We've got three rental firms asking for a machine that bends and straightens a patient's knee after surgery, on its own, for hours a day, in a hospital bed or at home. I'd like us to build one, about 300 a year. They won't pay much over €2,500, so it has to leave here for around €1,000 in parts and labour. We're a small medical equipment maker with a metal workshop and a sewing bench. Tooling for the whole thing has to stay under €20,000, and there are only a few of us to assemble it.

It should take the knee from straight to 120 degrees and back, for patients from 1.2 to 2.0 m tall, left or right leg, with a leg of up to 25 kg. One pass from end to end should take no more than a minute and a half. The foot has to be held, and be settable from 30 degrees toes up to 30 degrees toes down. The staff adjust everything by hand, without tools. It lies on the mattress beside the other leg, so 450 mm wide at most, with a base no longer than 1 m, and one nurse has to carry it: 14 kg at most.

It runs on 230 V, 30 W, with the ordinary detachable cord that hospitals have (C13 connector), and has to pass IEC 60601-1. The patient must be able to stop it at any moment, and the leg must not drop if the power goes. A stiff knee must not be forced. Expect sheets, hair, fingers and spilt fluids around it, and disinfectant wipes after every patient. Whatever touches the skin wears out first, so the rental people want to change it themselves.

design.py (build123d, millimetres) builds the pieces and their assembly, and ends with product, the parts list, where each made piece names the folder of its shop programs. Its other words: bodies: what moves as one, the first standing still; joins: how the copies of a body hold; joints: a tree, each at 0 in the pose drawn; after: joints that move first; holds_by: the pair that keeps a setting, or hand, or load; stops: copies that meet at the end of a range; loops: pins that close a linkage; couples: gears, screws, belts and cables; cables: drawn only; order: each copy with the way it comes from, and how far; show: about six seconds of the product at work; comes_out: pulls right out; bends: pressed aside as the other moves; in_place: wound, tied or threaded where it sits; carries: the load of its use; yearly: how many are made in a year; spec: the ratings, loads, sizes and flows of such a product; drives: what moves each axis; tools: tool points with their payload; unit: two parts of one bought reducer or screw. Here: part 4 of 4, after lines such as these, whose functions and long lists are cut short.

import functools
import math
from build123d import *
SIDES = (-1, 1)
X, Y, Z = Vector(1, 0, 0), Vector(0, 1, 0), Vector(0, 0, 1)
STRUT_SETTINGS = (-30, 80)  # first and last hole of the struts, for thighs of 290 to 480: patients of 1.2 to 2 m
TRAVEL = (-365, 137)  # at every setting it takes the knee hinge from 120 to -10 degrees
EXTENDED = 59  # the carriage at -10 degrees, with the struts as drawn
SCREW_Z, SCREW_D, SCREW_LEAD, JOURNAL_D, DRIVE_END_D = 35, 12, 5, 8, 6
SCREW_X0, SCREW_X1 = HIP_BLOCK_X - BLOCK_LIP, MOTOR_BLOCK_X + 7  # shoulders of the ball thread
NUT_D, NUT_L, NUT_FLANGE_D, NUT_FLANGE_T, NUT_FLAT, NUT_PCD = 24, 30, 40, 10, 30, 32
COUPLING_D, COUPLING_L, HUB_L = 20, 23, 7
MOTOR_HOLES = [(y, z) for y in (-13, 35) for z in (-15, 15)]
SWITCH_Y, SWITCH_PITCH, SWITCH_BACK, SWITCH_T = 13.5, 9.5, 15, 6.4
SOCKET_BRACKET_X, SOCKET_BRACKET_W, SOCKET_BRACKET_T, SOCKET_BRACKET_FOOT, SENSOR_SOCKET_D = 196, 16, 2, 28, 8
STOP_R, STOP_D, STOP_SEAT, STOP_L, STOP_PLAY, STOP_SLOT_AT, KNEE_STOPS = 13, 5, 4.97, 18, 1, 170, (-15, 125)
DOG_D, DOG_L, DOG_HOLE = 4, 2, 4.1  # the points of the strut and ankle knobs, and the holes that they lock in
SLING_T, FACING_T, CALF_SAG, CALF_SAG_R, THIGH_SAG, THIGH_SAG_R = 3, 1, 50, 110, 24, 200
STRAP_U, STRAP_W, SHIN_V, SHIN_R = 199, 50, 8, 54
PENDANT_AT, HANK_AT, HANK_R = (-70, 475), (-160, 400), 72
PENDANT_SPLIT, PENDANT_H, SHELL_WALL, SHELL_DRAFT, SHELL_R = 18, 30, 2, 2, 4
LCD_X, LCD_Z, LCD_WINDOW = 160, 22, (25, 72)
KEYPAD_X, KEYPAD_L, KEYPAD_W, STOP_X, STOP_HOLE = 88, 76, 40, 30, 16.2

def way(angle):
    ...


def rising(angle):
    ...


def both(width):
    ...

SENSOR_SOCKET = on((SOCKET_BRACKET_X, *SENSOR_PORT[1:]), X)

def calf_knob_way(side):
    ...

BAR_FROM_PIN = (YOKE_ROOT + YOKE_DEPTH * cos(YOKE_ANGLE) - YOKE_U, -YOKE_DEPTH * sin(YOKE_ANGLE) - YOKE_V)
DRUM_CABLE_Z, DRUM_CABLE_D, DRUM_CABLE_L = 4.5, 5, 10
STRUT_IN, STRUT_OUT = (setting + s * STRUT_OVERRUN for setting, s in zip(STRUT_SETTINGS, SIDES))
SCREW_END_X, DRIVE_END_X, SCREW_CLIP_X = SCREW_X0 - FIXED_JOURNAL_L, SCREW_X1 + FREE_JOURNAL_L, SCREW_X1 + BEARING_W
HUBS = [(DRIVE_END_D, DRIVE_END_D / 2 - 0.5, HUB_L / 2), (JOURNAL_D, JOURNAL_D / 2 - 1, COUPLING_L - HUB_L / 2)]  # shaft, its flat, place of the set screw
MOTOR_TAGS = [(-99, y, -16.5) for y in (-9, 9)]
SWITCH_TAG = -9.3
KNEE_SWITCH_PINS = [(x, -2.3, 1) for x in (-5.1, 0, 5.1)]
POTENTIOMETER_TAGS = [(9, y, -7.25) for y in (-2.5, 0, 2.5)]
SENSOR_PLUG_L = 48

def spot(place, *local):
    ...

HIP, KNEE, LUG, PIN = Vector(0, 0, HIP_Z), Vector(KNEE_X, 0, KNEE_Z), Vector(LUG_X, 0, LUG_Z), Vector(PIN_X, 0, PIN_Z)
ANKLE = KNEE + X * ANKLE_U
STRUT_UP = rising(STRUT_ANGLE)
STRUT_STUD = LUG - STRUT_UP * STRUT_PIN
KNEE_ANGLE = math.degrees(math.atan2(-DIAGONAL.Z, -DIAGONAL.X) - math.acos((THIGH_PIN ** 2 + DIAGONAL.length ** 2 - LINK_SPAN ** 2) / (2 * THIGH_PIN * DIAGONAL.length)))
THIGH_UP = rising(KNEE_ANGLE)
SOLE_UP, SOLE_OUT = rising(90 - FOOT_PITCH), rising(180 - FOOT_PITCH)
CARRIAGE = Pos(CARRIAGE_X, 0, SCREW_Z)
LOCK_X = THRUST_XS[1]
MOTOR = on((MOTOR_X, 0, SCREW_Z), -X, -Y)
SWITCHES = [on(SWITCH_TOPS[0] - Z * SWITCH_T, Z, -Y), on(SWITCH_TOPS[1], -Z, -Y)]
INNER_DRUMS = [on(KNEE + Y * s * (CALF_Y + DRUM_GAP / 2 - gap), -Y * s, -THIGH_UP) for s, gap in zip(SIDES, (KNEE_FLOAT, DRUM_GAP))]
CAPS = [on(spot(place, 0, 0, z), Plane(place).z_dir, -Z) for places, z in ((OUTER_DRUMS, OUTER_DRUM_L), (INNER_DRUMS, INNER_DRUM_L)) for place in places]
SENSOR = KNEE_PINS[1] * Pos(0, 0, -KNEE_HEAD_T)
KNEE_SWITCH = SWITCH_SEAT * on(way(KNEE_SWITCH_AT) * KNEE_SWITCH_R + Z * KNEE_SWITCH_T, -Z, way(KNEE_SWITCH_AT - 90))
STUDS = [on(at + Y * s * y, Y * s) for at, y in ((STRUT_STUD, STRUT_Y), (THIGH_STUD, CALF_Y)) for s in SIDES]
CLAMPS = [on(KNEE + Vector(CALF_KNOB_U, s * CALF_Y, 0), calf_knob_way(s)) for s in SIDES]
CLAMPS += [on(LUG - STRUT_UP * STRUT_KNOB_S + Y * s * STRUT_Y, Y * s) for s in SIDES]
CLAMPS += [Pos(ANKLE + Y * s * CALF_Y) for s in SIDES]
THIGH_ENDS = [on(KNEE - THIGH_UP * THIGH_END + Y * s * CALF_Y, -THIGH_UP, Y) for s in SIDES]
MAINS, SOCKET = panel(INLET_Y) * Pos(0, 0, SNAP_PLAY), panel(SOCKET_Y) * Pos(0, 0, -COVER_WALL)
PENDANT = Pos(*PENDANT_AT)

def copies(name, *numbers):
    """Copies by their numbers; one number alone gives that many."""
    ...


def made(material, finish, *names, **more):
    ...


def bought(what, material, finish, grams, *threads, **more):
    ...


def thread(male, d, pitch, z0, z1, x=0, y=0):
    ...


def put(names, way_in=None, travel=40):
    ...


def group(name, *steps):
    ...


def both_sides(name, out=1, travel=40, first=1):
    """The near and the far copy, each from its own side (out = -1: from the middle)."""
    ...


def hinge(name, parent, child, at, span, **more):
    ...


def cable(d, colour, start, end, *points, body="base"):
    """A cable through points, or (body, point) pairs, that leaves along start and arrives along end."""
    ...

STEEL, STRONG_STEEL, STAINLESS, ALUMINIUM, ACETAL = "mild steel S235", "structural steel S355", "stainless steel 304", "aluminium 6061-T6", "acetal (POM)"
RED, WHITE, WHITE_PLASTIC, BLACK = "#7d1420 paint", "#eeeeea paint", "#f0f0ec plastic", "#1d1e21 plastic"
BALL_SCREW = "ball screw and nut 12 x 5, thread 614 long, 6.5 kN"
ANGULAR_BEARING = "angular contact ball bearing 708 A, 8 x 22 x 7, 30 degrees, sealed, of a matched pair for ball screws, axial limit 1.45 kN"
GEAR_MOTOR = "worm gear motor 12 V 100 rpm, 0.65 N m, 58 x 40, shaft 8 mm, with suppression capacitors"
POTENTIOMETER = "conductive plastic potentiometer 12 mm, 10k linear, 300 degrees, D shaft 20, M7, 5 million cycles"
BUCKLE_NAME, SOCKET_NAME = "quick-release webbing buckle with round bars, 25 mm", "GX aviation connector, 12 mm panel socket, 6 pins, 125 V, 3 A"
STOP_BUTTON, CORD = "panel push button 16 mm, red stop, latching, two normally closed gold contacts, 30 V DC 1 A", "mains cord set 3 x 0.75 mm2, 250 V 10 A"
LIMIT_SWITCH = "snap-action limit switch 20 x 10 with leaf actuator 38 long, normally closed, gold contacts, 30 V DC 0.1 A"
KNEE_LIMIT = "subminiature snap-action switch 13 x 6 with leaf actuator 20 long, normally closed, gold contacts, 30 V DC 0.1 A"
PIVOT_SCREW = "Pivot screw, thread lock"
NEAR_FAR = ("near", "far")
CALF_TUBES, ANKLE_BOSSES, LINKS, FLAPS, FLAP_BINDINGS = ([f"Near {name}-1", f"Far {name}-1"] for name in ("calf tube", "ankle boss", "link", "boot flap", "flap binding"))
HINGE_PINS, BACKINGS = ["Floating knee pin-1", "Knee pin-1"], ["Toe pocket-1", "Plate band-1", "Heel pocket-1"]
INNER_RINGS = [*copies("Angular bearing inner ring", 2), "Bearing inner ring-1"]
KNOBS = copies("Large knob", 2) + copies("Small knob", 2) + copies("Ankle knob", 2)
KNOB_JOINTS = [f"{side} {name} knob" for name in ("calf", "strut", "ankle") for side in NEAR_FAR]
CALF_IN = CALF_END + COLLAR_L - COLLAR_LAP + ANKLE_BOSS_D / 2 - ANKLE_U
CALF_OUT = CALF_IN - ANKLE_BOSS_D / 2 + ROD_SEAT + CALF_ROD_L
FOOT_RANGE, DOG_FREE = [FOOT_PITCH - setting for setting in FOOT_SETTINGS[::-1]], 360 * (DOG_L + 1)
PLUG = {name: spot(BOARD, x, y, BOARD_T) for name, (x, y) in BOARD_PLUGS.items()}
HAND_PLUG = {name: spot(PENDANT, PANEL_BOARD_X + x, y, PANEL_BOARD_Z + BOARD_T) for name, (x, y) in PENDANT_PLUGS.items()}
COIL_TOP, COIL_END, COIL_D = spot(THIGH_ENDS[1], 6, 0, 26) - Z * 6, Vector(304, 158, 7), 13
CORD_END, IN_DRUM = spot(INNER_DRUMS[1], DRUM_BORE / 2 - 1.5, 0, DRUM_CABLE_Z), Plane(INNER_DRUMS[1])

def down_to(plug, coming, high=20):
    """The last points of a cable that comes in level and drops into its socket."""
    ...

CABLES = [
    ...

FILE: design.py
    *[cable(2, colour, Y, -Z, spot(MOTOR, *tag), (782, 111, z), PLUG["motor"] + Vector(6, pin + 4, 19), PLUG["motor"] + Vector(0, pin, 9), PLUG["motor"] + Y * pin)
      for colour, tag, z, pin in zip(("orange", "white"), MOTOR_TAGS, (30, 40), (-1.25, 1.25))],
    *[cable(1.2, "grey", X, -Z, spot(SWITCHES[1], -tag, SWITCH_TAG, SWITCH_T / 2), (772.5, 34, 53 + k), (772.5, 66, 48 + k), *down_to(PLUG["foot limit"] + X * k, way(135), 22))
      for tag, k in ((-8, 1.25), (8, -1.25))],
    *[cable(1.2, "yellow", -X, -Z, spot(SWITCHES[0], tag, SWITCH_TAG, SWITCH_T / 2), (94, 36, 51 + k), (108, 50, 46 + k), (420, 50, 44 + k), (764, 54, 42 + k), (775, 65, 42 + k), (764, 77, 42 + k),
            *down_to(PLUG["hip limit"] - X * k, way(155), 24)) for tag, k in ((8, 1.25), (-8, -1.25))],
    *[cable(0.8, "grey", IN_DRUM.x_dir, IN_DRUM.x_dir, spot(SENSOR, *tag), spot(INNER_DRUMS[1], 12.8, -tag[1] / 3, 9.5), CORD_END, body="thigh") for tag in POTENTIOMETER_TAGS],
    *[cable(0.8, "grey", IN_DRUM.z_dir, IN_DRUM.x_dir, spot(KNEE_SWITCH, *pin), *(spot(KNEE_SWITCH, *p) for p in over), spot(INNER_DRUMS[1], 13.6, -1.4, 10), CORD_END, body="thigh")
      for pin, over in zip(KNEE_SWITCH_PINS[::2], ([(-7, 0.6, -1.7)], [(4.6, 1, -1.8), (-5, 3.6, -2.6)]))],
    cable(3, "black", IN_DRUM.x_dir, -THIGH_UP + Vector(0, 0.6, -0.8), CORD_END, spot(INNER_DRUMS[1], 25, 0, DRUM_CABLE_Z), *[spot(THIGH_ENDS[1], 0, 0, z) for z in (-60, -13, 4)], COIL_TOP, body="thigh"),
    cable(COIL_D, "black", -THIGH_UP + Vector(0, 0.6, -0.8), (1, -0.1, 0), ("thigh", COIL_TOP), (238, 168, 7), COIL_END),  # the coiled cord, drawn by its outside
    cable(3, "black", (1, -0.1, 0), -X, COIL_END, (326, 128, 4), (300, 90, 12), spot(SENSOR_SOCKET, 0, 0, SENSOR_PLUG_L)),
    cable(3, "grey", -X, -Z, spot(SENSOR_SOCKET, 0, 0, -9), (108, 82, 26), (90, 67, 30), (108, 52, 34), (420, 50, 34), (765, 54, 28), (776.5, 66, 29), (765, 78, 33), *down_to(PLUG["sensor"], way(165), 22)),
    cable(4, "grey", X, -Z, spot(SOCKET, 0, 0, -10), (690, 134, 40), (738, 140, 42), (753, 126, 42), (738, 112, 42), *down_to(PLUG["pendant"], way(170), 25)),
    cable(4, "black", -X, X - Z, spot(SOCKET, 0, 0, 35), (561, 174, 3), (490, 232, 2), (96, 306, 2),
          *[Vector(*HANK_AT, 2 + 1.1 * k) + way(-90 - 90 * k) * HANK_R for k in range(11)], spot(PENDANT, -22, 0, PENDANT_SPLIT), spot(PENDANT, 5, 0, PENDANT_SPLIT),
          spot(PENDANT, STOP_X, 12, 21), HAND_PLUG["cord"] + Y * 4),
    *[cable(1.2, "grey", -Z, -Z, spot(PENDANT, STOP_X, k, PENDANT_H - 16), spot(PENDANT, 37, k - 5, 7), spot(PENDANT, 48, k - 11, 16), HAND_PLUG["stop"] + Vector(k - 8, 2 + k, 10), HAND_PLUG["stop"] + X * k)
      for k in (*both(2.5), *both(7.5))],
    cable(0.3, "grey", -Z, -X, spot(PENDANT, KEYPAD_X + KEYPAD_L / 2 - 6, 0, PENDANT_H), HAND_PLUG["keypad"] + Vector(3, 0, 1)),
    cable(1, "grey", -X, -Z, spot(PENDANT, LCD_X - 18, 0, LCD_Z - 1), HAND_PLUG["display"]),
]

product = {
    "name": "Knee continuous passive motion machine",
    "yearly": 300,
    "pieces": {
        **made("aluminium 6063-T6", WHITE, "Rail"),
        **made("TPU", "#e4e2d2 plastic", "Slot lip"),  # solid, 85 Shore A; drawn straight, also where the fin folds it up
        **made("PC", "#7d1420 plastic", "Lip strip"),
        **made("ABS V0", WHITE_PLASTIC, "Hip cover", "Motor cover", "Hip cover post", "Motor cover post"),
        **made("ABS", WHITE_PLASTIC, "Pendant back", "Pendant front", "Guide collar"),
        **made(ALUMINIUM, "aluminium", "Rail spacer", "Bearing block", "Nut block"),
        **made("aluminium 5052-H32", WHITE, "Foot plate"),
        **made("aluminium 5052-H32", "aluminium", "Hip plate", "Motor plate", "Partition", "Switch plate"),
        **made(STEEL, "zinc steel", "Bearing retainer", "Motor bracket", "Socket bracket"),
        **made(STEEL, "black paint", "Hip bracket"),
        **made(STEEL, RED, "Near calf tube", "Far calf tube", "Thigh tube", "Strut tube", "Strut eye", "Yoke ear", "Lug ear",
               "Outer drum", "Inner drum", "Knob boss", "Pivot stud"),
        **made(STEEL, WHITE, "Foot bracket"),
        **made(STRONG_STEEL, RED, "Thigh brace", "Calf brace", "Yoke"),
        **made(STRONG_STEEL, WHITE, "Near link", "Far link", "Ankle stub"),
        **made(STAINLESS, "stainless steel", "Carriage", "Carriage fin", "Hip pin", "Yoke pin", "Lug pin", "Knee pin", "Floating knee pin", "Sensor disc"),
        **made(STAINLESS, "polished stainless steel", "Calf rod", "Strut rod", "Hip boss", "Near ankle boss", "Far ankle boss"),
        **made(ACETAL, WHITE_PLASTIC, "Slider", "Knee cap", "Link bush"),
        **made(ACETAL, "#7d1420 plastic", "Drum lid"),
        **made("FR4", "green plastic", "Main board", "Pendant board"),
        **made("leather", BLACK, "Calf sling", "Thigh sling", "Calf facing", "Thigh facing", "Sole cover", "Toe pocket", "Heel pocket"),  # imitation leather
        **made("leather", BLACK, "Boot heel", "Near boot flap", "Far boot flap"),  # imitation leather on a foam backing
        **made("foam", BLACK, "Calf pad", "Thigh pad", "Sole foam"),
        **made("fabric", "#141416 plastic", "Shin strap", "Strap tab", "Buckle strap", "Boot strap", "Plate band"),
        **made("fabric", "#141416 plastic", "Sole binding", "Heel binding", "Near flap binding", "Far flap binding", "Calf binding", "Thigh binding",
               "Sleeve binding", "Window binding", "Strap binding", "Tab binding"),  # tape folded over an edge, drawn by its outer half
        **made("fabric", "#141416 plastic", "Long tape", "Short tape"),  # each is a hook and a loop tape, drawn as one
        **{name: {"bought": size, **({"finish": "stainless steel"} if name.startswith("Pivot") else {})} for size, names in {
            "ISO7380 M3x6": ("Board screw", "Switch plate screw"), "ISO7380 M3x8": ("Chassis screw",), "ISO7380 M3x10": ("Supply screw", "Sensor screw"),
            "ISO7380 M4x6": ("Strut stop screw",), "ISO7380 M4x8": ("Foot screw", "Bracket screw", "Motor screw", "Earth screw", "Slider screw", "Partition screw"), "ISO7380 M4x10": ("Retainer screw",),
            "ISO7380 M4x12": ("Clip screw",), "ISO7380 M4x16": ("Rail screw", "Nut screw"), "ISO7380 M5x10": (PIVOT_SCREW,), "ISO7380 M6x10": ("Block screw",),
            "ISO4762 M1.6x8": ("Knee switch screw",), "ISO4762 M2x10": ("Switch screw",), "ISO10642 M4x10": ("Foot plate screw",), "ISO4026 M4x6": ("Hub set screw",), "ISO4026 M5x8": ("Boss set screw",),
            "ISO4035 M8x1": ("Lock nut",), "ISO4032 M4": ("Earth nut",), "DIN1587 M4": ("Dome nut",), "ISO7089 M5": ("Pivot washer",),
            "ISO2338 8x14": ("Trunnion pin",), "DIN6799 6": ("Pin clip",), "BEARING 608": ("Bearing outer ring", "Bearing inner ring"), "ORING 33x1.5": ("Cap O-ring",),
            "TAPPING 3.5x13": ("Cover screw",), "TAPPING 2.9x9.5": ("Pendant screw",), "TAPPING 2.2x6.5": ("Display screw",),
            "CLINCH M4": ("Clinch nut",), "STANDOFF M3x10": ("Standoff",), "STUD M4x12": ("Earth stud",)}.items() for name in names},
        "Angular bearing outer ring": bought(ANGULAR_BEARING, "bearing steel", "bright steel", 8),
        "Angular bearing inner ring": bought(ANGULAR_BEARING, "bearing steel", "bright steel", 4),
        "Stop pin": bought("hardened dowel pin 5 m6 x 18, steel, ISO 8734", "hardened steel, 60 HRC", "ground steel", 2.8),
        "Ankle pin": bought("hardened dowel pin 3 m6 x 16, steel, ISO 8734", "hardened steel, 60 HRC", "ground steel", 0.9),
        "Coupling": bought("Oldham coupling 20 x 23, bores 6 and 8, hollow acetal disc, 1.2 N m, for 1.5 mm of offset", "aluminium", "aluminium", 14,
                           *[{"male": False, "d": 4, "pitch": 0.7, "from": [COUPLING_D / 2, 0, z], "to": [shaft / 2, 0, z]} for shaft, _, z in HUBS]),
        "Ball screw": bought(BALL_SCREW, "bearing steel", "bright steel", 525, thread(True, SCREW_D, SCREW_LEAD, SCREW_X0, SCREW_X1), thread(True, JOURNAL_D, 1, SCREW_END_X, LOCK_X + 1.5)),
        "Ball nut": bought(BALL_SCREW, "bearing steel", "grey steel", 137, thread(False, SCREW_D, SCREW_LEAD, -NUT_FLANGE_T, NUT_L)),
        "Gear motor": bought(GEAR_MOTOR, "zinc alloy", "zinc alloy", 390, *[thread(False, 4, 0.7, 0, -6, -y, z) for y, z in MOTOR_HOLES]),
        "Gear motor shaft": bought(GEAR_MOTOR, "steel", "steel", 19),
        "Limit switch": bought(LIMIT_SWITCH, "PBT", "black plastic", 1.6),
        "Switch leaf": bought(LIMIT_SWITCH, "stainless spring steel 301", "stainless steel", 0.15, flexible=True),
        "Knee switch": bought(KNEE_LIMIT, "PBT", "black plastic", 0.5),
        "Knee switch leaf": bought(KNEE_LIMIT, "stainless spring steel 301", "stainless steel", 0.1, flexible=True),
        "Potentiometer": bought(POTENTIOMETER, "zinc steel", "zinc steel", 7, thread(True, 7, 0.75, 0, 7)),
        "Potentiometer shaft": bought(POTENTIOMETER, "aluminium", "aluminium", 2),
        "Power supply": bought("potted medical power supply 12 V 30 W, 2.5 A, IEC 60601-1, 2 x MOPP, class II, leakage under 0.1 mA, 91 x 39.5 x 28.5", "PBT", "black plastic", 125),
        "Fuse holder": bought("covered chassis fuse holder with 5 x 20 fuse, T 2 A H 250 V", "PA6", "black plastic", 6, thread(False, 3, 0.5, 0, 5)),
        "Earth terminal": bought("crimp ring terminal M4, 0.5-1.5 mm2", "copper", "tin", 1),
        "Toothed lock washer": bought("serrated earthing washer DIN 6798 A 4.3", "spring steel", "zinc steel", 0.15),
        "Mains inlet": bought("IEC appliance inlet C14, 10 A, snap-in, 2 mm panel", "PA6", "black plastic", 10),
        "Mains connector": bought(f"C13 connector of a {CORD}", "PVC", "black plastic", 28),
        "Wall plug": bought(f"CEE 7/7 earthed plug of a {CORD}", "PVC", "black plastic", 45),
        "Power switch": bought("round rocker switch, hole 20, on-off, 6 A 250 V", "PA6", "black plastic", 5),
        "Pendant socket": bought(SOCKET_NAME, "zinc alloy", "nickel", 6, thread(True, 12, 1, 9.5, 0)),
        "Socket nut": bought("panel nut M12 x 1", "brass", "nickel", 1, thread(False, 12, 1, 0, 2)),
        "Pendant plug": bought("GX aviation plug GX12-6, 6 contacts, moulded on its cord, 125 V, 3 A", "PVC", "black plastic", 12, thread(False, 12, 1, 4.5, 9.5)),
        "Sensor socket": bought("M8 sensor connector for a panel, 5 pins, keyed, 30 V, 1.5 A", "brass", "nickel", 4, thread(True, SENSOR_SOCKET_D, 1, 9, 0)),
        "Sensor socket nut": bought("panel nut M8 x 1", "brass", "nickel", 0.6, thread(False, SENSOR_SOCKET_D, 1, 0, 2)),
        "Sensor plug": bought("M8 sensor plug with screw ring, 5 contacts, keyed, moulded on a coiled cord, 30 V, 1.5 A", "PVC", "black plastic", 6, thread(False, SENSOR_SOCKET_D, 1, 4.5, 9)),
        "Grommet": bought("rubber grommet for a 12 mm hole, 12 x 8, 1.5 mm panel", "rubber", "black rubber", 0.9),
        "Cable sleeve": bought("rubber cable sleeve, bore 3, 6 long", "rubber", "black rubber", 0.1),
        "Cord relief": bought("strain relief grommet, hole 8, moulded on the pendant's cord", "rubber", "black rubber", 0.4),
        "Cord clip": bought("nylon cable clamp for a 3 mm cord, screw hole M4", "PA6", "black plastic", 0.5),
        **{name: bought("nylon cable tie, 2.5 wide, cut short", "PA6", "black plastic", 0.1) for name in ("Cord tie", "Mains tie")},
        "Rubber foot": bought("rubber foot 20 x 5 with steel washer, screw hole M4", "rubber", "black rubber", 2),
        **{name: bought("flanged plain bush 12 x 14 x 6, flange 20, plastic", "filled pa6 with solid lubricant", "grey plastic", 0.6) for name in ("Hip bush", "Knee bush")},
        "Eye bush": bought("flanged plain bush 8 x 10 x 4, flange 15, plastic", "filled pa6 with solid lubricant", "grey plastic", 0.3),
        "Fin bush": bought("flanged plain bush 8 x 10 x 6, flange 13, plastic", "filled pa6 with solid lubricant", "grey plastic", 0.3),
        "Fin washer": bought("plastic washer M8, 8.4 x 13 x 1, thin, nylon", "PA6", WHITE_PLASTIC, 0.1),
        "Lug washer": bought("nylon washer 5.3 x 19 x 2", "PA6", WHITE_PLASTIC, 0.6),
        **{name: bought("shaft circlip DIN 471 12 x 1, groove 11.5 x 1.1", "spring steel", "blackened steel", 0.6, flexible=True) for name in ("Knee circlip", "Hip circlip")},
        "Screw circlip": bought("shaft circlip DIN 471 8 x 0.8, groove 7.6 x 0.9", "spring steel", "blackened steel", 0.2, flexible=True),
        "Sensor spacer": bought("aluminium spacer 3.2 x 6 x 5", "aluminium", "aluminium", 0.3),
        "Tube plug": bought("ribbed round tube plug 20, with cable hole", "HDPE", "black plastic", 2),
        "Large knob": bought("six-lobed knob 46, M6 x 20 stud with brass tip", "PA6", "black plastic", 24, thread(True, 6, 1, 0, 20)),
        "Small knob": bought("six-lobed knob 39, M6 x 18 stud with hardened dog point", "PA6", "black plastic", 19, thread(True, 6, 1, DOG_L, 18)),
        "Ankle knob": bought("six-lobed knob 46, M6 x 18 stud with hardened dog point", "PA6", "black plastic", 24, thread(True, 6, 1, DOG_L, 18)),
        "Buckle socket": bought(BUCKLE_NAME, "POM", "black plastic", 4),
        "Buckle plug": bought(BUCKLE_NAME, "POM", "black plastic", 3),
        "Pull ring": bought("plastic D-ring for 25 mm webbing", "POM", "black plastic", 1.7),
        "Display": bought("character LCD module 1602 with I2C controller, 16 x 2, 80 x 36, 5 V", "FR4", "#3f5fb8 plastic", 32),
        "Keypad": bought("self-adhesive membrane keypad, 2 x 4 keys, flat tail of 1 mm pitch", "PET", "#2c4f9c plastic", 4),
        "Stop button": bought(STOP_BUTTON, "PA6", "red plastic", 8, thread(True, 16, 1, 0, -16)),
        "Stop button nut": bought("panel nut M16 x 1", "brass", "nickel", 3, thread(False, 16, 1, 0, 3)),
    },
    "bodies": {
        "base": ["Rail-1"],
        "carriage": ["Carriage-1", "Nut block-1", "Ball nut-1", "Carriage fin-1", "Fin bush-1", *copies("Slider", 4), *copies("Slider screw", 8), *copies("Nut screw", 4), *copies("Trunnion pin", 2)],
        "screw": ["Ball screw-1", "Screw circlip-1", "Coupling-1", "Gear motor shaft-1", *INNER_RINGS, *copies("Lock nut", 2), *copies("Hub set screw", 2)],
        "calf": [*CALF_TUBES, "Calf brace-1", "Yoke-1", "Yoke pin-1", *copies("Pin clip", 3), "Fin washer-1", "Potentiometer shaft-1", "Sensor spacer-1", "Sensor disc-1", "Sensor screw-1",
                 "Calf sling-1", "Calf pad-1", "Calf facing-1", "Calf binding-1", "Shin strap-1", "Strap tab-1", "Tab binding-1", *copies("Lug ear", 4), *copies("Pivot washer", 5, 6), *copies(PIVOT_SCREW, 5, 6),
                 *[c for name in ("Yoke ear", "Lug pin", "Lug washer", "Outer drum", "Knee bush", "Stop pin", "Knee cap", "Cap O-ring", "Knob boss", "Guide collar",
                                  "Long tape", "Short tape", "Sleeve binding", "Window binding", "Strap binding") for c in copies(name, 2)]],
        "thigh": ["Thigh brace-1", *HINGE_PINS, "Potentiometer-1", "Knee switch-1", "Knee switch leaf-1", "Switch plate-1", "Switch plate screw-1",
                  "Thigh sling-1", "Thigh pad-1", "Thigh facing-1", "Thigh binding-1", "Cable sleeve-1", "Cord tie-1", *copies("Short tape", 3, 4, 5, 6),
                  *[c for name in ("Pivot stud", "Pivot washer", PIVOT_SCREW, "Cap O-ring", "Sleeve binding") for c in copies(name, 3, 4)],
                  *[c for name in ("Thigh tube", "Tube plug", "Inner drum", "Knee circlip", "Knee switch screw", "Drum lid") for c in copies(name, 2)]],
        "hip": [c for name in ("Hip pin", "Hip circlip", "Hip boss", "Boss set screw", "Strut rod") for c in copies(name, 2)],
        "struts": [*copies("Eye bush", 4), *copies("Knob boss", 3, 4), *copies("Guide collar", 3, 4),
                   *[c for name in ("Strut tube", "Strut stop screw", "Strut eye", "Pivot stud", "Pivot washer", PIVOT_SCREW) for c in copies(name, 2)]],
        "near link": ["Near link-1", *copies("Link bush", 1, 3)],
        "far link": ["Far link-1", *copies("Link bush", 2, 4)],
        "calf rods": [*copies("Calf rod", 2), *ANKLE_BOSSES, *copies("Ankle pin", 2)],
        "foot": ["Foot bracket-1", "Foot plate-1", "Sole foam-1", "Sole cover-1", "Sole binding-1", *BACKINGS, "Boot heel-1", "Heel binding-1", *FLAPS, *FLAP_BINDINGS,
                 "Buckle strap-1", "Boot strap-1", "Buckle socket-1", "Buckle plug-1", "Pull ring-1", *copies("Ankle stub", 2), *copies("Foot plate screw", 4), *copies("Dome nut", 2, 3, 4, 5)],
        **{name: [knob] for name, knob in zip(KNOB_JOINTS, KNOBS)},
    },
    "joins": [
        # TIG welds, made in fixtures; the steel weldments are then powder coated, the stainless ones polished
        *[[a, b, "weld"] for k, tube_copy in enumerate(CALF_TUBES, 1) for a, b in (
            (tube_copy, "Calf brace-1"), (tube_copy, "Yoke-1"), (tube_copy, f"Outer drum-{k}"), (tube_copy, f"Knob boss-{k}"), (f"Yoke ear-{k}", "Yoke-1"),
            (f"Lug ear-{k}", "Calf brace-1"), (f"Lug ear-{k + 2}", "Calf brace-1"),
            (f"Thigh tube-{k}", "Thigh brace-1"), (f"Thigh tube-{k}", f"Inner drum-{k}"), (f"Thigh tube-{k}", f"Pivot stud-{k + 2}"),
            (f"Strut tube-{k}", f"Strut eye-{k}"), (f"Strut tube-{k}", f"Pivot stud-{k}"), (f"Strut tube-{k}", f"Knob boss-{k + 2}"),
            (f"Strut rod-{k}", f"Hip boss-{k}"), (f"Calf rod-{k}", ANKLE_BOSSES[k - 1]), (f"Ankle stub-{k}", "Foot bracket-1"))],
        ["Carriage fin-1", "Carriage-1", "weld"],
        *[[a, b, "press"] for k in (1, 2) for a, b in (
            (f"Hip bush-{k}", f"Hip bracket-{k}"), (f"Knee bush-{k}", f"Outer drum-{k}"), (HINGE_PINS[k - 1], f"Inner drum-{k}"), (f"Stop pin-{k}", f"Outer drum-{k}"),
            (f"Cap O-ring-{k}", f"Knee cap-{k}"), (f"Cap O-ring-{k}", f"Outer drum-{k}"), (f"Cap O-ring-{k + 2}", f"Drum lid-{k}"), (f"Cap O-ring-{k + 2}", f"Inner drum-{k}"),
            (f"Tube plug-{k}", f"Thigh tube-{k}"), (f"Ankle pin-{k}", ANKLE_BOSSES[k - 1]), (f"Trunnion pin-{k}", "Nut block-1"),
            (f"Eye bush-{2 * k - 1}", f"Strut eye-{k}"), (f"Eye bush-{2 * k}", f"Strut eye-{k}"), (f"Link bush-{k}", LINKS[k - 1]), (f"Link bush-{k + 2}", LINKS[k - 1]))],
        *[[c, "Hip plate-1", "press"] for c in copies("Clinch nut", 4)],
        *[[c, "Motor plate-1", "press"] for c in copies("Clinch nut", 5, 6, 7, 8) + copies("Standoff", 8) + copies("Earth stud", 2)],
        *[[c, "Partition-1", "press"] for c in copies("Clinch nut", 9, 10)],
        *[[c, "Ball screw-1", "press"] for c in INNER_RINGS],  # a push fit, held by the lock nuts and the circlip
        ["Fin bush-1", "Carriage fin-1", "press"], ["Cable sleeve-1", "Inner drum-2", "press"],
        ["Mains connector-1", "Mains inlet-1", "press"],  # plugged in by hand, and held by its contacts
        ["Mains inlet-1", "Motor cover-1", "snap"], ["Power switch-1", "Motor cover-1", "snap"],
        *[[c, f"{end} cover-1", "glue"] for end in ("Hip", "Motor") for c in copies(f"{end} cover post", 4)],  # solvent cement
        *[[c, seat, "glue"] for c, seat in zip(copies("Guide collar", 4), CALF_TUBES + copies("Strut tube", 2))],  # epoxy
        *[[c, seat, "glue"] for screws, seat in (  # medium-strength thread locker, which a hand tool undoes
            (copies("Hub set screw", 2), "Coupling-1"), (["Boss set screw-1"], "Hip boss-1"), (["Boss set screw-2"], "Hip boss-2"),
            (copies("Nut screw", 4), "Nut block-1"), (copies("Slider screw", 8), "Carriage-1"), (copies("Motor screw", 4), "Gear motor-1"),
            (copies("Block screw", 2) + copies("Retainer screw", 2), "Bearing block-1"), (copies("Block screw", 3, 4), "Bearing block-2"), (copies("Chassis screw", 3), "Motor bracket-1"),
            (copies("Rail screw", 8), "Rail-1"), (copies("Bracket screw", 4), "Hip bracket-1"), (copies("Bracket screw", 5, 6, 7, 8), "Hip bracket-2"),
            (["Sensor screw-1"], "Outer drum-2"), (["Switch plate screw-1"], "Inner drum-2"), (["Potentiometer-1"], "Knee pin-1"),
            (["Strut stop screw-1"], "Strut tube-1"), (["Strut stop screw-2"], "Strut tube-2")) for c in screws],
        ["Partition-1", "Motor plate-1", "glue"],  # silicone
        ["Sensor disc-1", "Potentiometer shaft-1", "glue"],  # silicone, which takes up the play of the D hole
        *[[c, "Rail-1", "glue"] for c in copies("Slot lip", 2) + copies("Lip strip", 2)], ["Keypad-1", "Pendant front-1", "glue"],  # self-adhesive
        ["Sole foam-1", "Sole cover-1", "glue"], ["Calf pad-1", "Calf sling-1", "glue"], ["Thigh pad-1", "Thigh sling-1", "glue"],
        *[[f"{a}-1", f"{b}-1", "sew"] for a, b in (
            ("Calf facing", "Calf sling"), ("Thigh facing", "Thigh sling"), ("Calf binding", "Calf facing"), ("Thigh binding", "Thigh facing"), ("Tab binding", "Strap tab"),
            ("Heel binding", "Boot heel"), ("Buckle strap", "Near boot flap"), ("Boot strap", "Far boot flap"))],
        *[[c, "Sole cover-1", "sew"] for c in ["Sole binding-1", "Boot heel-1", *FLAPS, *BACKINGS]],
        *[[flap, c, "sew"] for flap, binding in zip(FLAPS, FLAP_BINDINGS) for c in (binding, "Boot heel-1")],
        *[[c, "Calf facing-1", "sew"] for c in copies("Sleeve binding", 2) + copies("Window binding", 2)], *[[c, "Thigh facing-1", "sew"] for c in copies("Sleeve binding", 3, 4)],
        *[[c, "Shin strap-1", "sew"] for c in copies("Strap binding", 2)],
        *[[c, "Calf sling-1", "sew"] for c in copies("Long tape", 2) + copies("Short tape", 2)], *[[c, "Thigh sling-1", "sew"] for c in copies("Short tape", 3, 4, 5, 6)],
        ["Strap tab-1", "Shin strap-1", "sew"],  # sewn to one end of the strap; it closes on the other by hook and loop
        ["Shin strap-1", "Calf sling-1", "sew"],
        ["Buckle strap-1", "Buckle socket-1", "tie"], ["Boot strap-1", "Pull ring-1", "tie"], ["Boot strap-1", "Buckle plug-1", "tie"],  # two sewn loops, and webbing reeved through the adjuster
    ],
    "joints": [
        {"name": "carriage", "type": "slide", "on": "base", "moves": "carriage", "at": CARRIAGE.position, "axis": X, "range": TRAVEL,
         "after": {"strut length": STRUT_SETTINGS[1]}},  # the longest thigh takes the whole travel; with a shorter one the knee switch ends it sooner
        {"name": "screw", "type": "hinge", "on": "base", "moves": "screw", "at": [SCREW_X1, 0, SCREW_Z], "axis": X},
        hinge("yoke", "carriage", "calf", PIN, [-42, 14]),
        hinge("knee", "calf", "thigh", KNEE, [stop - KNEE_ANGLE for stop in KNEE_STOPS]),  # the knee switch and the hip switch act ahead of its stop pins
        hinge("hip", "base", "hip", HIP, [-20, 67]),
        {"name": "strut length", "type": "slide", "on": "hip", "moves": "struts", "at": STRUT_STUD, "axis": STRUT_UP, "range": [STRUT_IN, STRUT_OUT],
         "after": {"carriage": -150, **{name: DOG_FREE for name in KNOB_JOINTS[2:4]}}, "holds_by": ["Small knob-1", "Strut rod-1"]},
        *[hinge(f"{side} link", "struts", f"{side} link", place.position, [-95, 45]) for side, place in zip(NEAR_FAR, STUDS)],
        # The calf length runs from shut to pulled out; the scales on its rods mark the settings for use.
        {"name": "calf length", "type": "slide", "on": "calf", "moves": "calf rods", "at": ANKLE, "axis": X, "range": [CALF_IN, CALF_OUT], "comes_out": True,
         "after": {name: 360 for name in KNOB_JOINTS[:2]}, "holds_by": ["Large knob-1", "Calf rod-1"]},
        hinge("foot pitch", "calf rods", "foot", ANKLE, FOOT_RANGE, after={name: DOG_FREE for name in KNOB_JOINTS[4:]}, holds_by=["Ankle knob-1", "Ankle stub-1"]),
        *[{"name": name, "type": "screw", "on": body, "moves": name, "at": place.position, "axis": Plane(place).z_dir, "pitch": 1, "range": [0, 13 * 360], "comes_out": True}
          for name, body, place in zip(KNOB_JOINTS, ("calf", "calf", "struts", "struts", "calf rods", "calf rods"), CLAMPS)],
    ],
    "loops": [
        {"between": ["struts", "calf"], "at": LUG, "axis": Y},
        *[{"between": [f"{side} link", "thigh"], "at": place.position, "axis": Y} for side, place in zip(NEAR_FAR, STUDS[2:])],
    ],
    "stops": [
        *[{"joint": "foot pitch", "at": end, "between": ["Foot bracket-1", "Ankle pin-1"]} for end in FOOT_RANGE],
        {"joint": "calf length", "at": CALF_IN, "between": ["Near ankle boss-1", "Guide collar-1"]},
        *[{"joint": "strut length", "at": end, "between": ["Strut rod-1", "Strut stop screw-1"]} for end in (STRUT_IN, STRUT_OUT)],
    ],
    "bends": [*[[c, "Carriage-1"] for c in copies("Switch leaf", 2)], *[[c, "Carriage fin-1"] for c in copies("Slot lip", 2)], ["Knee switch leaf-1", "Stop pin-2"]],
    "couples": [{"follows": "screw", "drive": "carriage", "ratio": -360 / SCREW_LEAD, "between": ["Ball screw-1", "Ball nut-1"], "unit": True}],

    # Rated at 0.65 N m, peak at the bridge's current limit; the speed is that with a leg of 11 kg, and falls to 6.7 at the rated force.
    "drives": [{"joint": "carriage", "by": ["Gear motor-1", "Gear motor shaft-1"], "rated": 730, "peak": 1050, "speed": 8, "brake": False}],
    "tools": [{"on": "Calf sling-1", "at": KNEE + Vector(STRAP_U, 0, SLING_T / 2 - CALF_SAG), "payload_kg": 25}],
    "carries": [{"on": ["Calf sling-1", "Thigh sling-1", "Foot plate-1"], "newtons": 250}],
    "cables": CABLES,
    "order": [
        group("carriage",
              put("Carriage-1"), put("Carriage fin-1", Z), put("Fin bush-1", Y),
              put(copies("Slider", 2), -Y), put(copies("Slider", 3, 4), Y), put(copies("Slider screw", 4), -Y), put(copies("Slider screw", 5, 6, 7, 8), Y)),
        group("drive",
              put(["Ball screw-1", "Ball nut-1"]), put("Nut block-1", -X, 440), put(copies("Nut screw", 4), X), put("@carriage", Z), *both_sides("Trunnion pin"),
              put("Bearing block-1", -X, 60), *[put([f"Angular bearing outer ring-{k}", f"Angular bearing inner ring-{k}"], -X, 60) for k in (1, 2)],
              put("Lock nut-1", -X), put("Lock nut-2", -X), put("Bearing retainer-1", -X), put(copies("Retainer screw", 2), -X),
              put("Bearing block-2", X), put(["Bearing outer ring-1", "Bearing inner ring-1"], X), put("Screw circlip-1", X),
              *[put([f"Limit switch-{k}", f"Switch leaf-{k}"], Z) for k in (1, 2)], put(copies("Switch screw", 4), Z), put("Coupling-1", X), put("Hub set screw-1", Z)),
        group("track", put("Rail-1"), put("@drive", X, 680), put(copies("Block screw", 4), -Z),
              put("Toothed lock washer-3", -Y), put("Earth terminal-3", -Y), put("Earth screw-1", -Y), {"put": ["Earth nut-3"], "path": [[0, 8, 0], [30, 0, 0]]}),
        group("motor", put("Motor bracket-1"), put(["Gear motor-1", "Gear motor shaft-1"], X), put(copies("Motor screw", 4), -X)),
        group("sensor socket", put("Socket bracket-1"), put("Sensor socket-1", -X), put("Sensor socket nut-1", X)),
        group("hip foot",
              put("Hip plate-1"), put(copies("Clinch nut", 4), Z), put(copies("Hip bracket", 2), Z), put(copies("Bracket screw", 8), -Z),
              *both_sides("Hip bush"), *both_sides("Hip pin", -1), *both_sides("Hip circlip"), put("@sensor socket", Z), put(copies("Chassis screw", 6, 7), -Z)),
        group("partition", put("Partition-1"), put(copies("Clinch nut", 9, 10), Z), put("Grommet-1", Y)),
        group("chassis",
              put("Motor plate-1"), put(copies("Clinch nut", 5, 6, 7, 8), Z), put(copies("Standoff", 8) + copies("Earth stud", 2), -Z),
              put(copies("Earth terminal", 2), Z), put(copies("Toothed lock washer", 2), Z), put(copies("Earth nut", 2), Z),
              put("Clip screw-1", -Z), put("Cord clip-1", Z), put("Cord clip-2", Z), put("Dome nut-1", Z), put("@partition", Z), put(copies("Partition screw", 2), -Z),
              put(["Power supply-1", "Main board-1", *copies("Fuse holder", 2)], Z), put(copies("Chassis screw", 4, 5), -Z), put(copies("Supply screw", 4) + copies("Board screw", 4), Z), put("Mains tie-1", Z)),
        group("hip cover", put("Hip cover-1"), put(copies("Hip cover post", 4), -Z)),
        group("motor cover",
              put("Motor cover-1"), put(copies("Motor cover post", 4), -Z, 60), put(["Mains inlet-1", "Power switch-1"], Plane(SOCKET).z_dir),
              put("Pendant socket-1", -Plane(SOCKET).z_dir, 20), put("Socket nut-1", Plane(SOCKET).z_dir)),
        group("calf frame",
              put("Calf brace-1"), put(copies("Lug ear", 4), -Z), put(CALF_TUBES, Z), put(copies("Outer drum", 2), -X), put("Yoke-1", -Z),
              put(copies("Yoke ear", 2), -Vector(BAR_FROM_PIN[0], 0, BAR_FROM_PIN[1]).normalized()), *[put(f"Knob boss-{k}", calf_knob_way(s)) for k, s in enumerate(SIDES, 1)],
              put(copies("Knee bush", 2), -Y), put(copies("Guide collar", 2), X)),
        group("thigh frame",
              put("Thigh brace-1"), put(copies("Thigh tube", 2), rising(KNEE_ANGLE + 90)), put(copies("Inner drum", 2), THIGH_UP), *both_sides("Pivot stud", first=3),
              {"put": ["Cable sleeve-1"], "path": [THIGH_UP * 5.5, -Y * 30]}, put("Cord tie-1", -THIGH_UP), put(copies("Tube plug", 2), -THIGH_UP)),
        *[group(f"cap {k}", put(c), put(f"Cap O-ring-{k}", -Plane(place).z_dir, 10)) for k, (c, place) in enumerate(zip(copies("Knee cap", 2) + copies("Drum lid", 2), CAPS), 1)],
        *[step for k, s in enumerate(SIDES, 1) for step in (
            group(f"strut rod {k}", put(f"Hip boss-{k}"), put(f"Strut rod-{k}", STRUT_UP)),
            group(f"strut {k}",
                  put(f"Strut tube-{k}"), put(f"Strut eye-{k}", STRUT_UP), put([f"Pivot stud-{k}", f"Knob boss-{k + 2}"], Y * s),
                  put(f"Eye bush-{2 * k - 1}", Y * s), put(f"Eye bush-{2 * k}", -Y * s), put(f"Guide collar-{k + 2}", -STRUT_UP),
                  put(f"@strut rod {k}", -STRUT_UP, 180), put(f"Strut stop screw-{k}", -Y * s), put(f"Small knob-{k}", Y * s)),
            group(f"lug pin {k}", put(f"Lug pin-{k}"), *[put(c, Y * s) for c in (f"Lug washer-{k}", f"Pivot washer-{k + 4}", f"{PIVOT_SCREW}-{k + 4}")]),
            group(f"calf rod {k}", put(ANKLE_BOSSES[k - 1]), put(f"Calf rod-{k}", -X), put(f"Ankle pin-{k}", -Y * s)))],
        group("knee switch", put("Switch plate-1"), put(["Knee switch-1", "Knee switch leaf-1"], -Y), put(copies("Knee switch screw", 2), -Y)),
        group("leg frame",
              put("@calf frame"), put("@thigh frame", -THIGH_UP, 80), *[put(c, -Y * s) for c, s in zip(HINGE_PINS, SIDES)], *both_sides("Knee circlip"), *both_sides("Stop pin"),
              put("@knee switch", -Y), put("Switch plate screw-1", -Y), put(["Potentiometer-1", "Potentiometer shaft-1"], -Y), put("Sensor spacer-1", Y), put("Sensor disc-1", Y), put("Sensor screw-1", Y),
              *[put(f"@cap {k}", Plane(place).z_dir) for k, place in enumerate(CAPS, 1)]),
        group("boot",
              put("Sole cover-1"), put("Sole foam-1", -SOLE_OUT), *[put(c, SOLE_OUT) for c in ["Sole binding-1", "Boot heel-1", *FLAPS]],
              put("Heel binding-1", -SOLE_UP), *[put(c, SOLE_OUT + Y * s) for c, s in zip(FLAP_BINDINGS, SIDES)], put(["Buckle socket-1", "Buckle plug-1"], -Y), put("Pull ring-1", Y),
              {"put": ["Buckle strap-1", "Boot strap-1"], "in_place": "threaded"}),
        group("foot",
              put("Foot bracket-1"), *both_sides("Ankle stub"), put("Foot plate-1", SOLE_OUT), put(copies("Foot plate screw", 4), SOLE_OUT), put(copies("Dome nut", 2, 3, 4, 5), -SOLE_OUT),
              put("@boot", SOLE_OUT, 80), put(BACKINGS, -SOLE_OUT),  # these are sewn on first; band and toe pocket slip over the plate's tip, the heel pocket is stretched on
              put("@calf rod 1", -Y), put("@calf rod 2", Y), put(copies("Ankle knob", 2), Z)),
        group("pendant front",
              put("Pendant front-1"), put("Display-1", -Z), put(copies("Display screw", 4), -Z), put(["Keypad-1", "Stop button-1"], Z), put("Stop button nut-1", -Z)),
        group("pendant",
              put("Pendant back-1"), put("Pendant board-1", Z), put(copies("Pendant screw", 4), Z), put("Cord relief-1", Z), put("@pendant front", Z), put(copies("Pendant screw", 5, 6, 7, 8), -Z)),
        put("@track"), put(copies("Rail spacer", 4), -Z), put("@hip foot", -Z, 60), put("@chassis", -Z, 60), put(copies("Rail screw", 8), -Z),
        put("@motor", X, 90), put(copies("Chassis screw", 3), -Z), put("Hub set screw-2", Z), *[put(f"Slot lip-{k}", Z + Y * s * 0.4) for k, s in enumerate(SIDES, 1)], put(copies("Lip strip", 2), Z),
        put(copies("Rubber foot", 8), -Z), put(copies("Foot screw", 8), -Z),
        put("@hip cover", Z, 100), put("@motor cover", Z, 100), put(copies("Cover screw", 8), -Z),
        put("@strut 1", -Y, 80), put("@strut 2", Y, 80), put(copies("Boss set screw", 2), -STRUT_UP, 20),
        put("@leg frame", Z, 200), put("Fin washer-1", X, 20), put("Yoke pin-1", -Y, 30), put("Pin clip-1", X, 15),
        put("@lug pin 1", -Y), put("@lug pin 2", Y), put(copies("Pin clip", 2, 3), -Z, 20),
        *[put(names, Y * s) for k, s in enumerate(SIDES, 1) for names in (LINKS[k - 1], *(copies(name, k, k + 2) for name in ("Link bush", "Pivot washer", PIVOT_SCREW)))],
        put("@foot", X, 200), *[put(f"Large knob-{k}", calf_knob_way(s)) for k, s in enumerate(SIDES, 1)],
        # Each sling is sewn up with its pad, facing, tapes and bindings, and then wrapped on whole
        {"put": ["Calf sling-1", "Thigh sling-1"], "in_place": "wound"}, {"put": copies("Long tape", 2) + copies("Short tape", 6), "in_place": "wound"},
        put("Calf pad-1", Z, 80), put("Thigh pad-1", rising(KNEE_ANGLE + 90), 80),
        put("Calf facing-1", Z, 80), put("Thigh facing-1", rising(KNEE_ANGLE + 90), 80), {"put": ["Shin strap-1"], "in_place": "wound"}, put("Strap tab-1", Z),
        put("Tab binding-1", Z), {"put": ["Calf binding-1", "Thigh binding-1", *copies("Sleeve binding", 4), *copies("Window binding", 2), *copies("Strap binding", 2)], "in_place": "wound"},
        put(["Mains connector-1", "Pendant plug-1"], Plane(SOCKET).z_dir), put("Sensor plug-1", X), put("@pendant", Z), put("Wall plug-1", Z),
    ],
    "show": [
        {"move": {"carriage": EXTENDED, "strut length": 0}, "seconds": 1},
        {"move": {"carriage": TRAVEL[0], "strut length": 0}, "seconds": 2.8},
        {"move": {"carriage": 0, "strut length": 0}, "seconds": 2.4},
    ],
    "spec": {"grams": 11000, "volts": 230, "watts": 30},
}
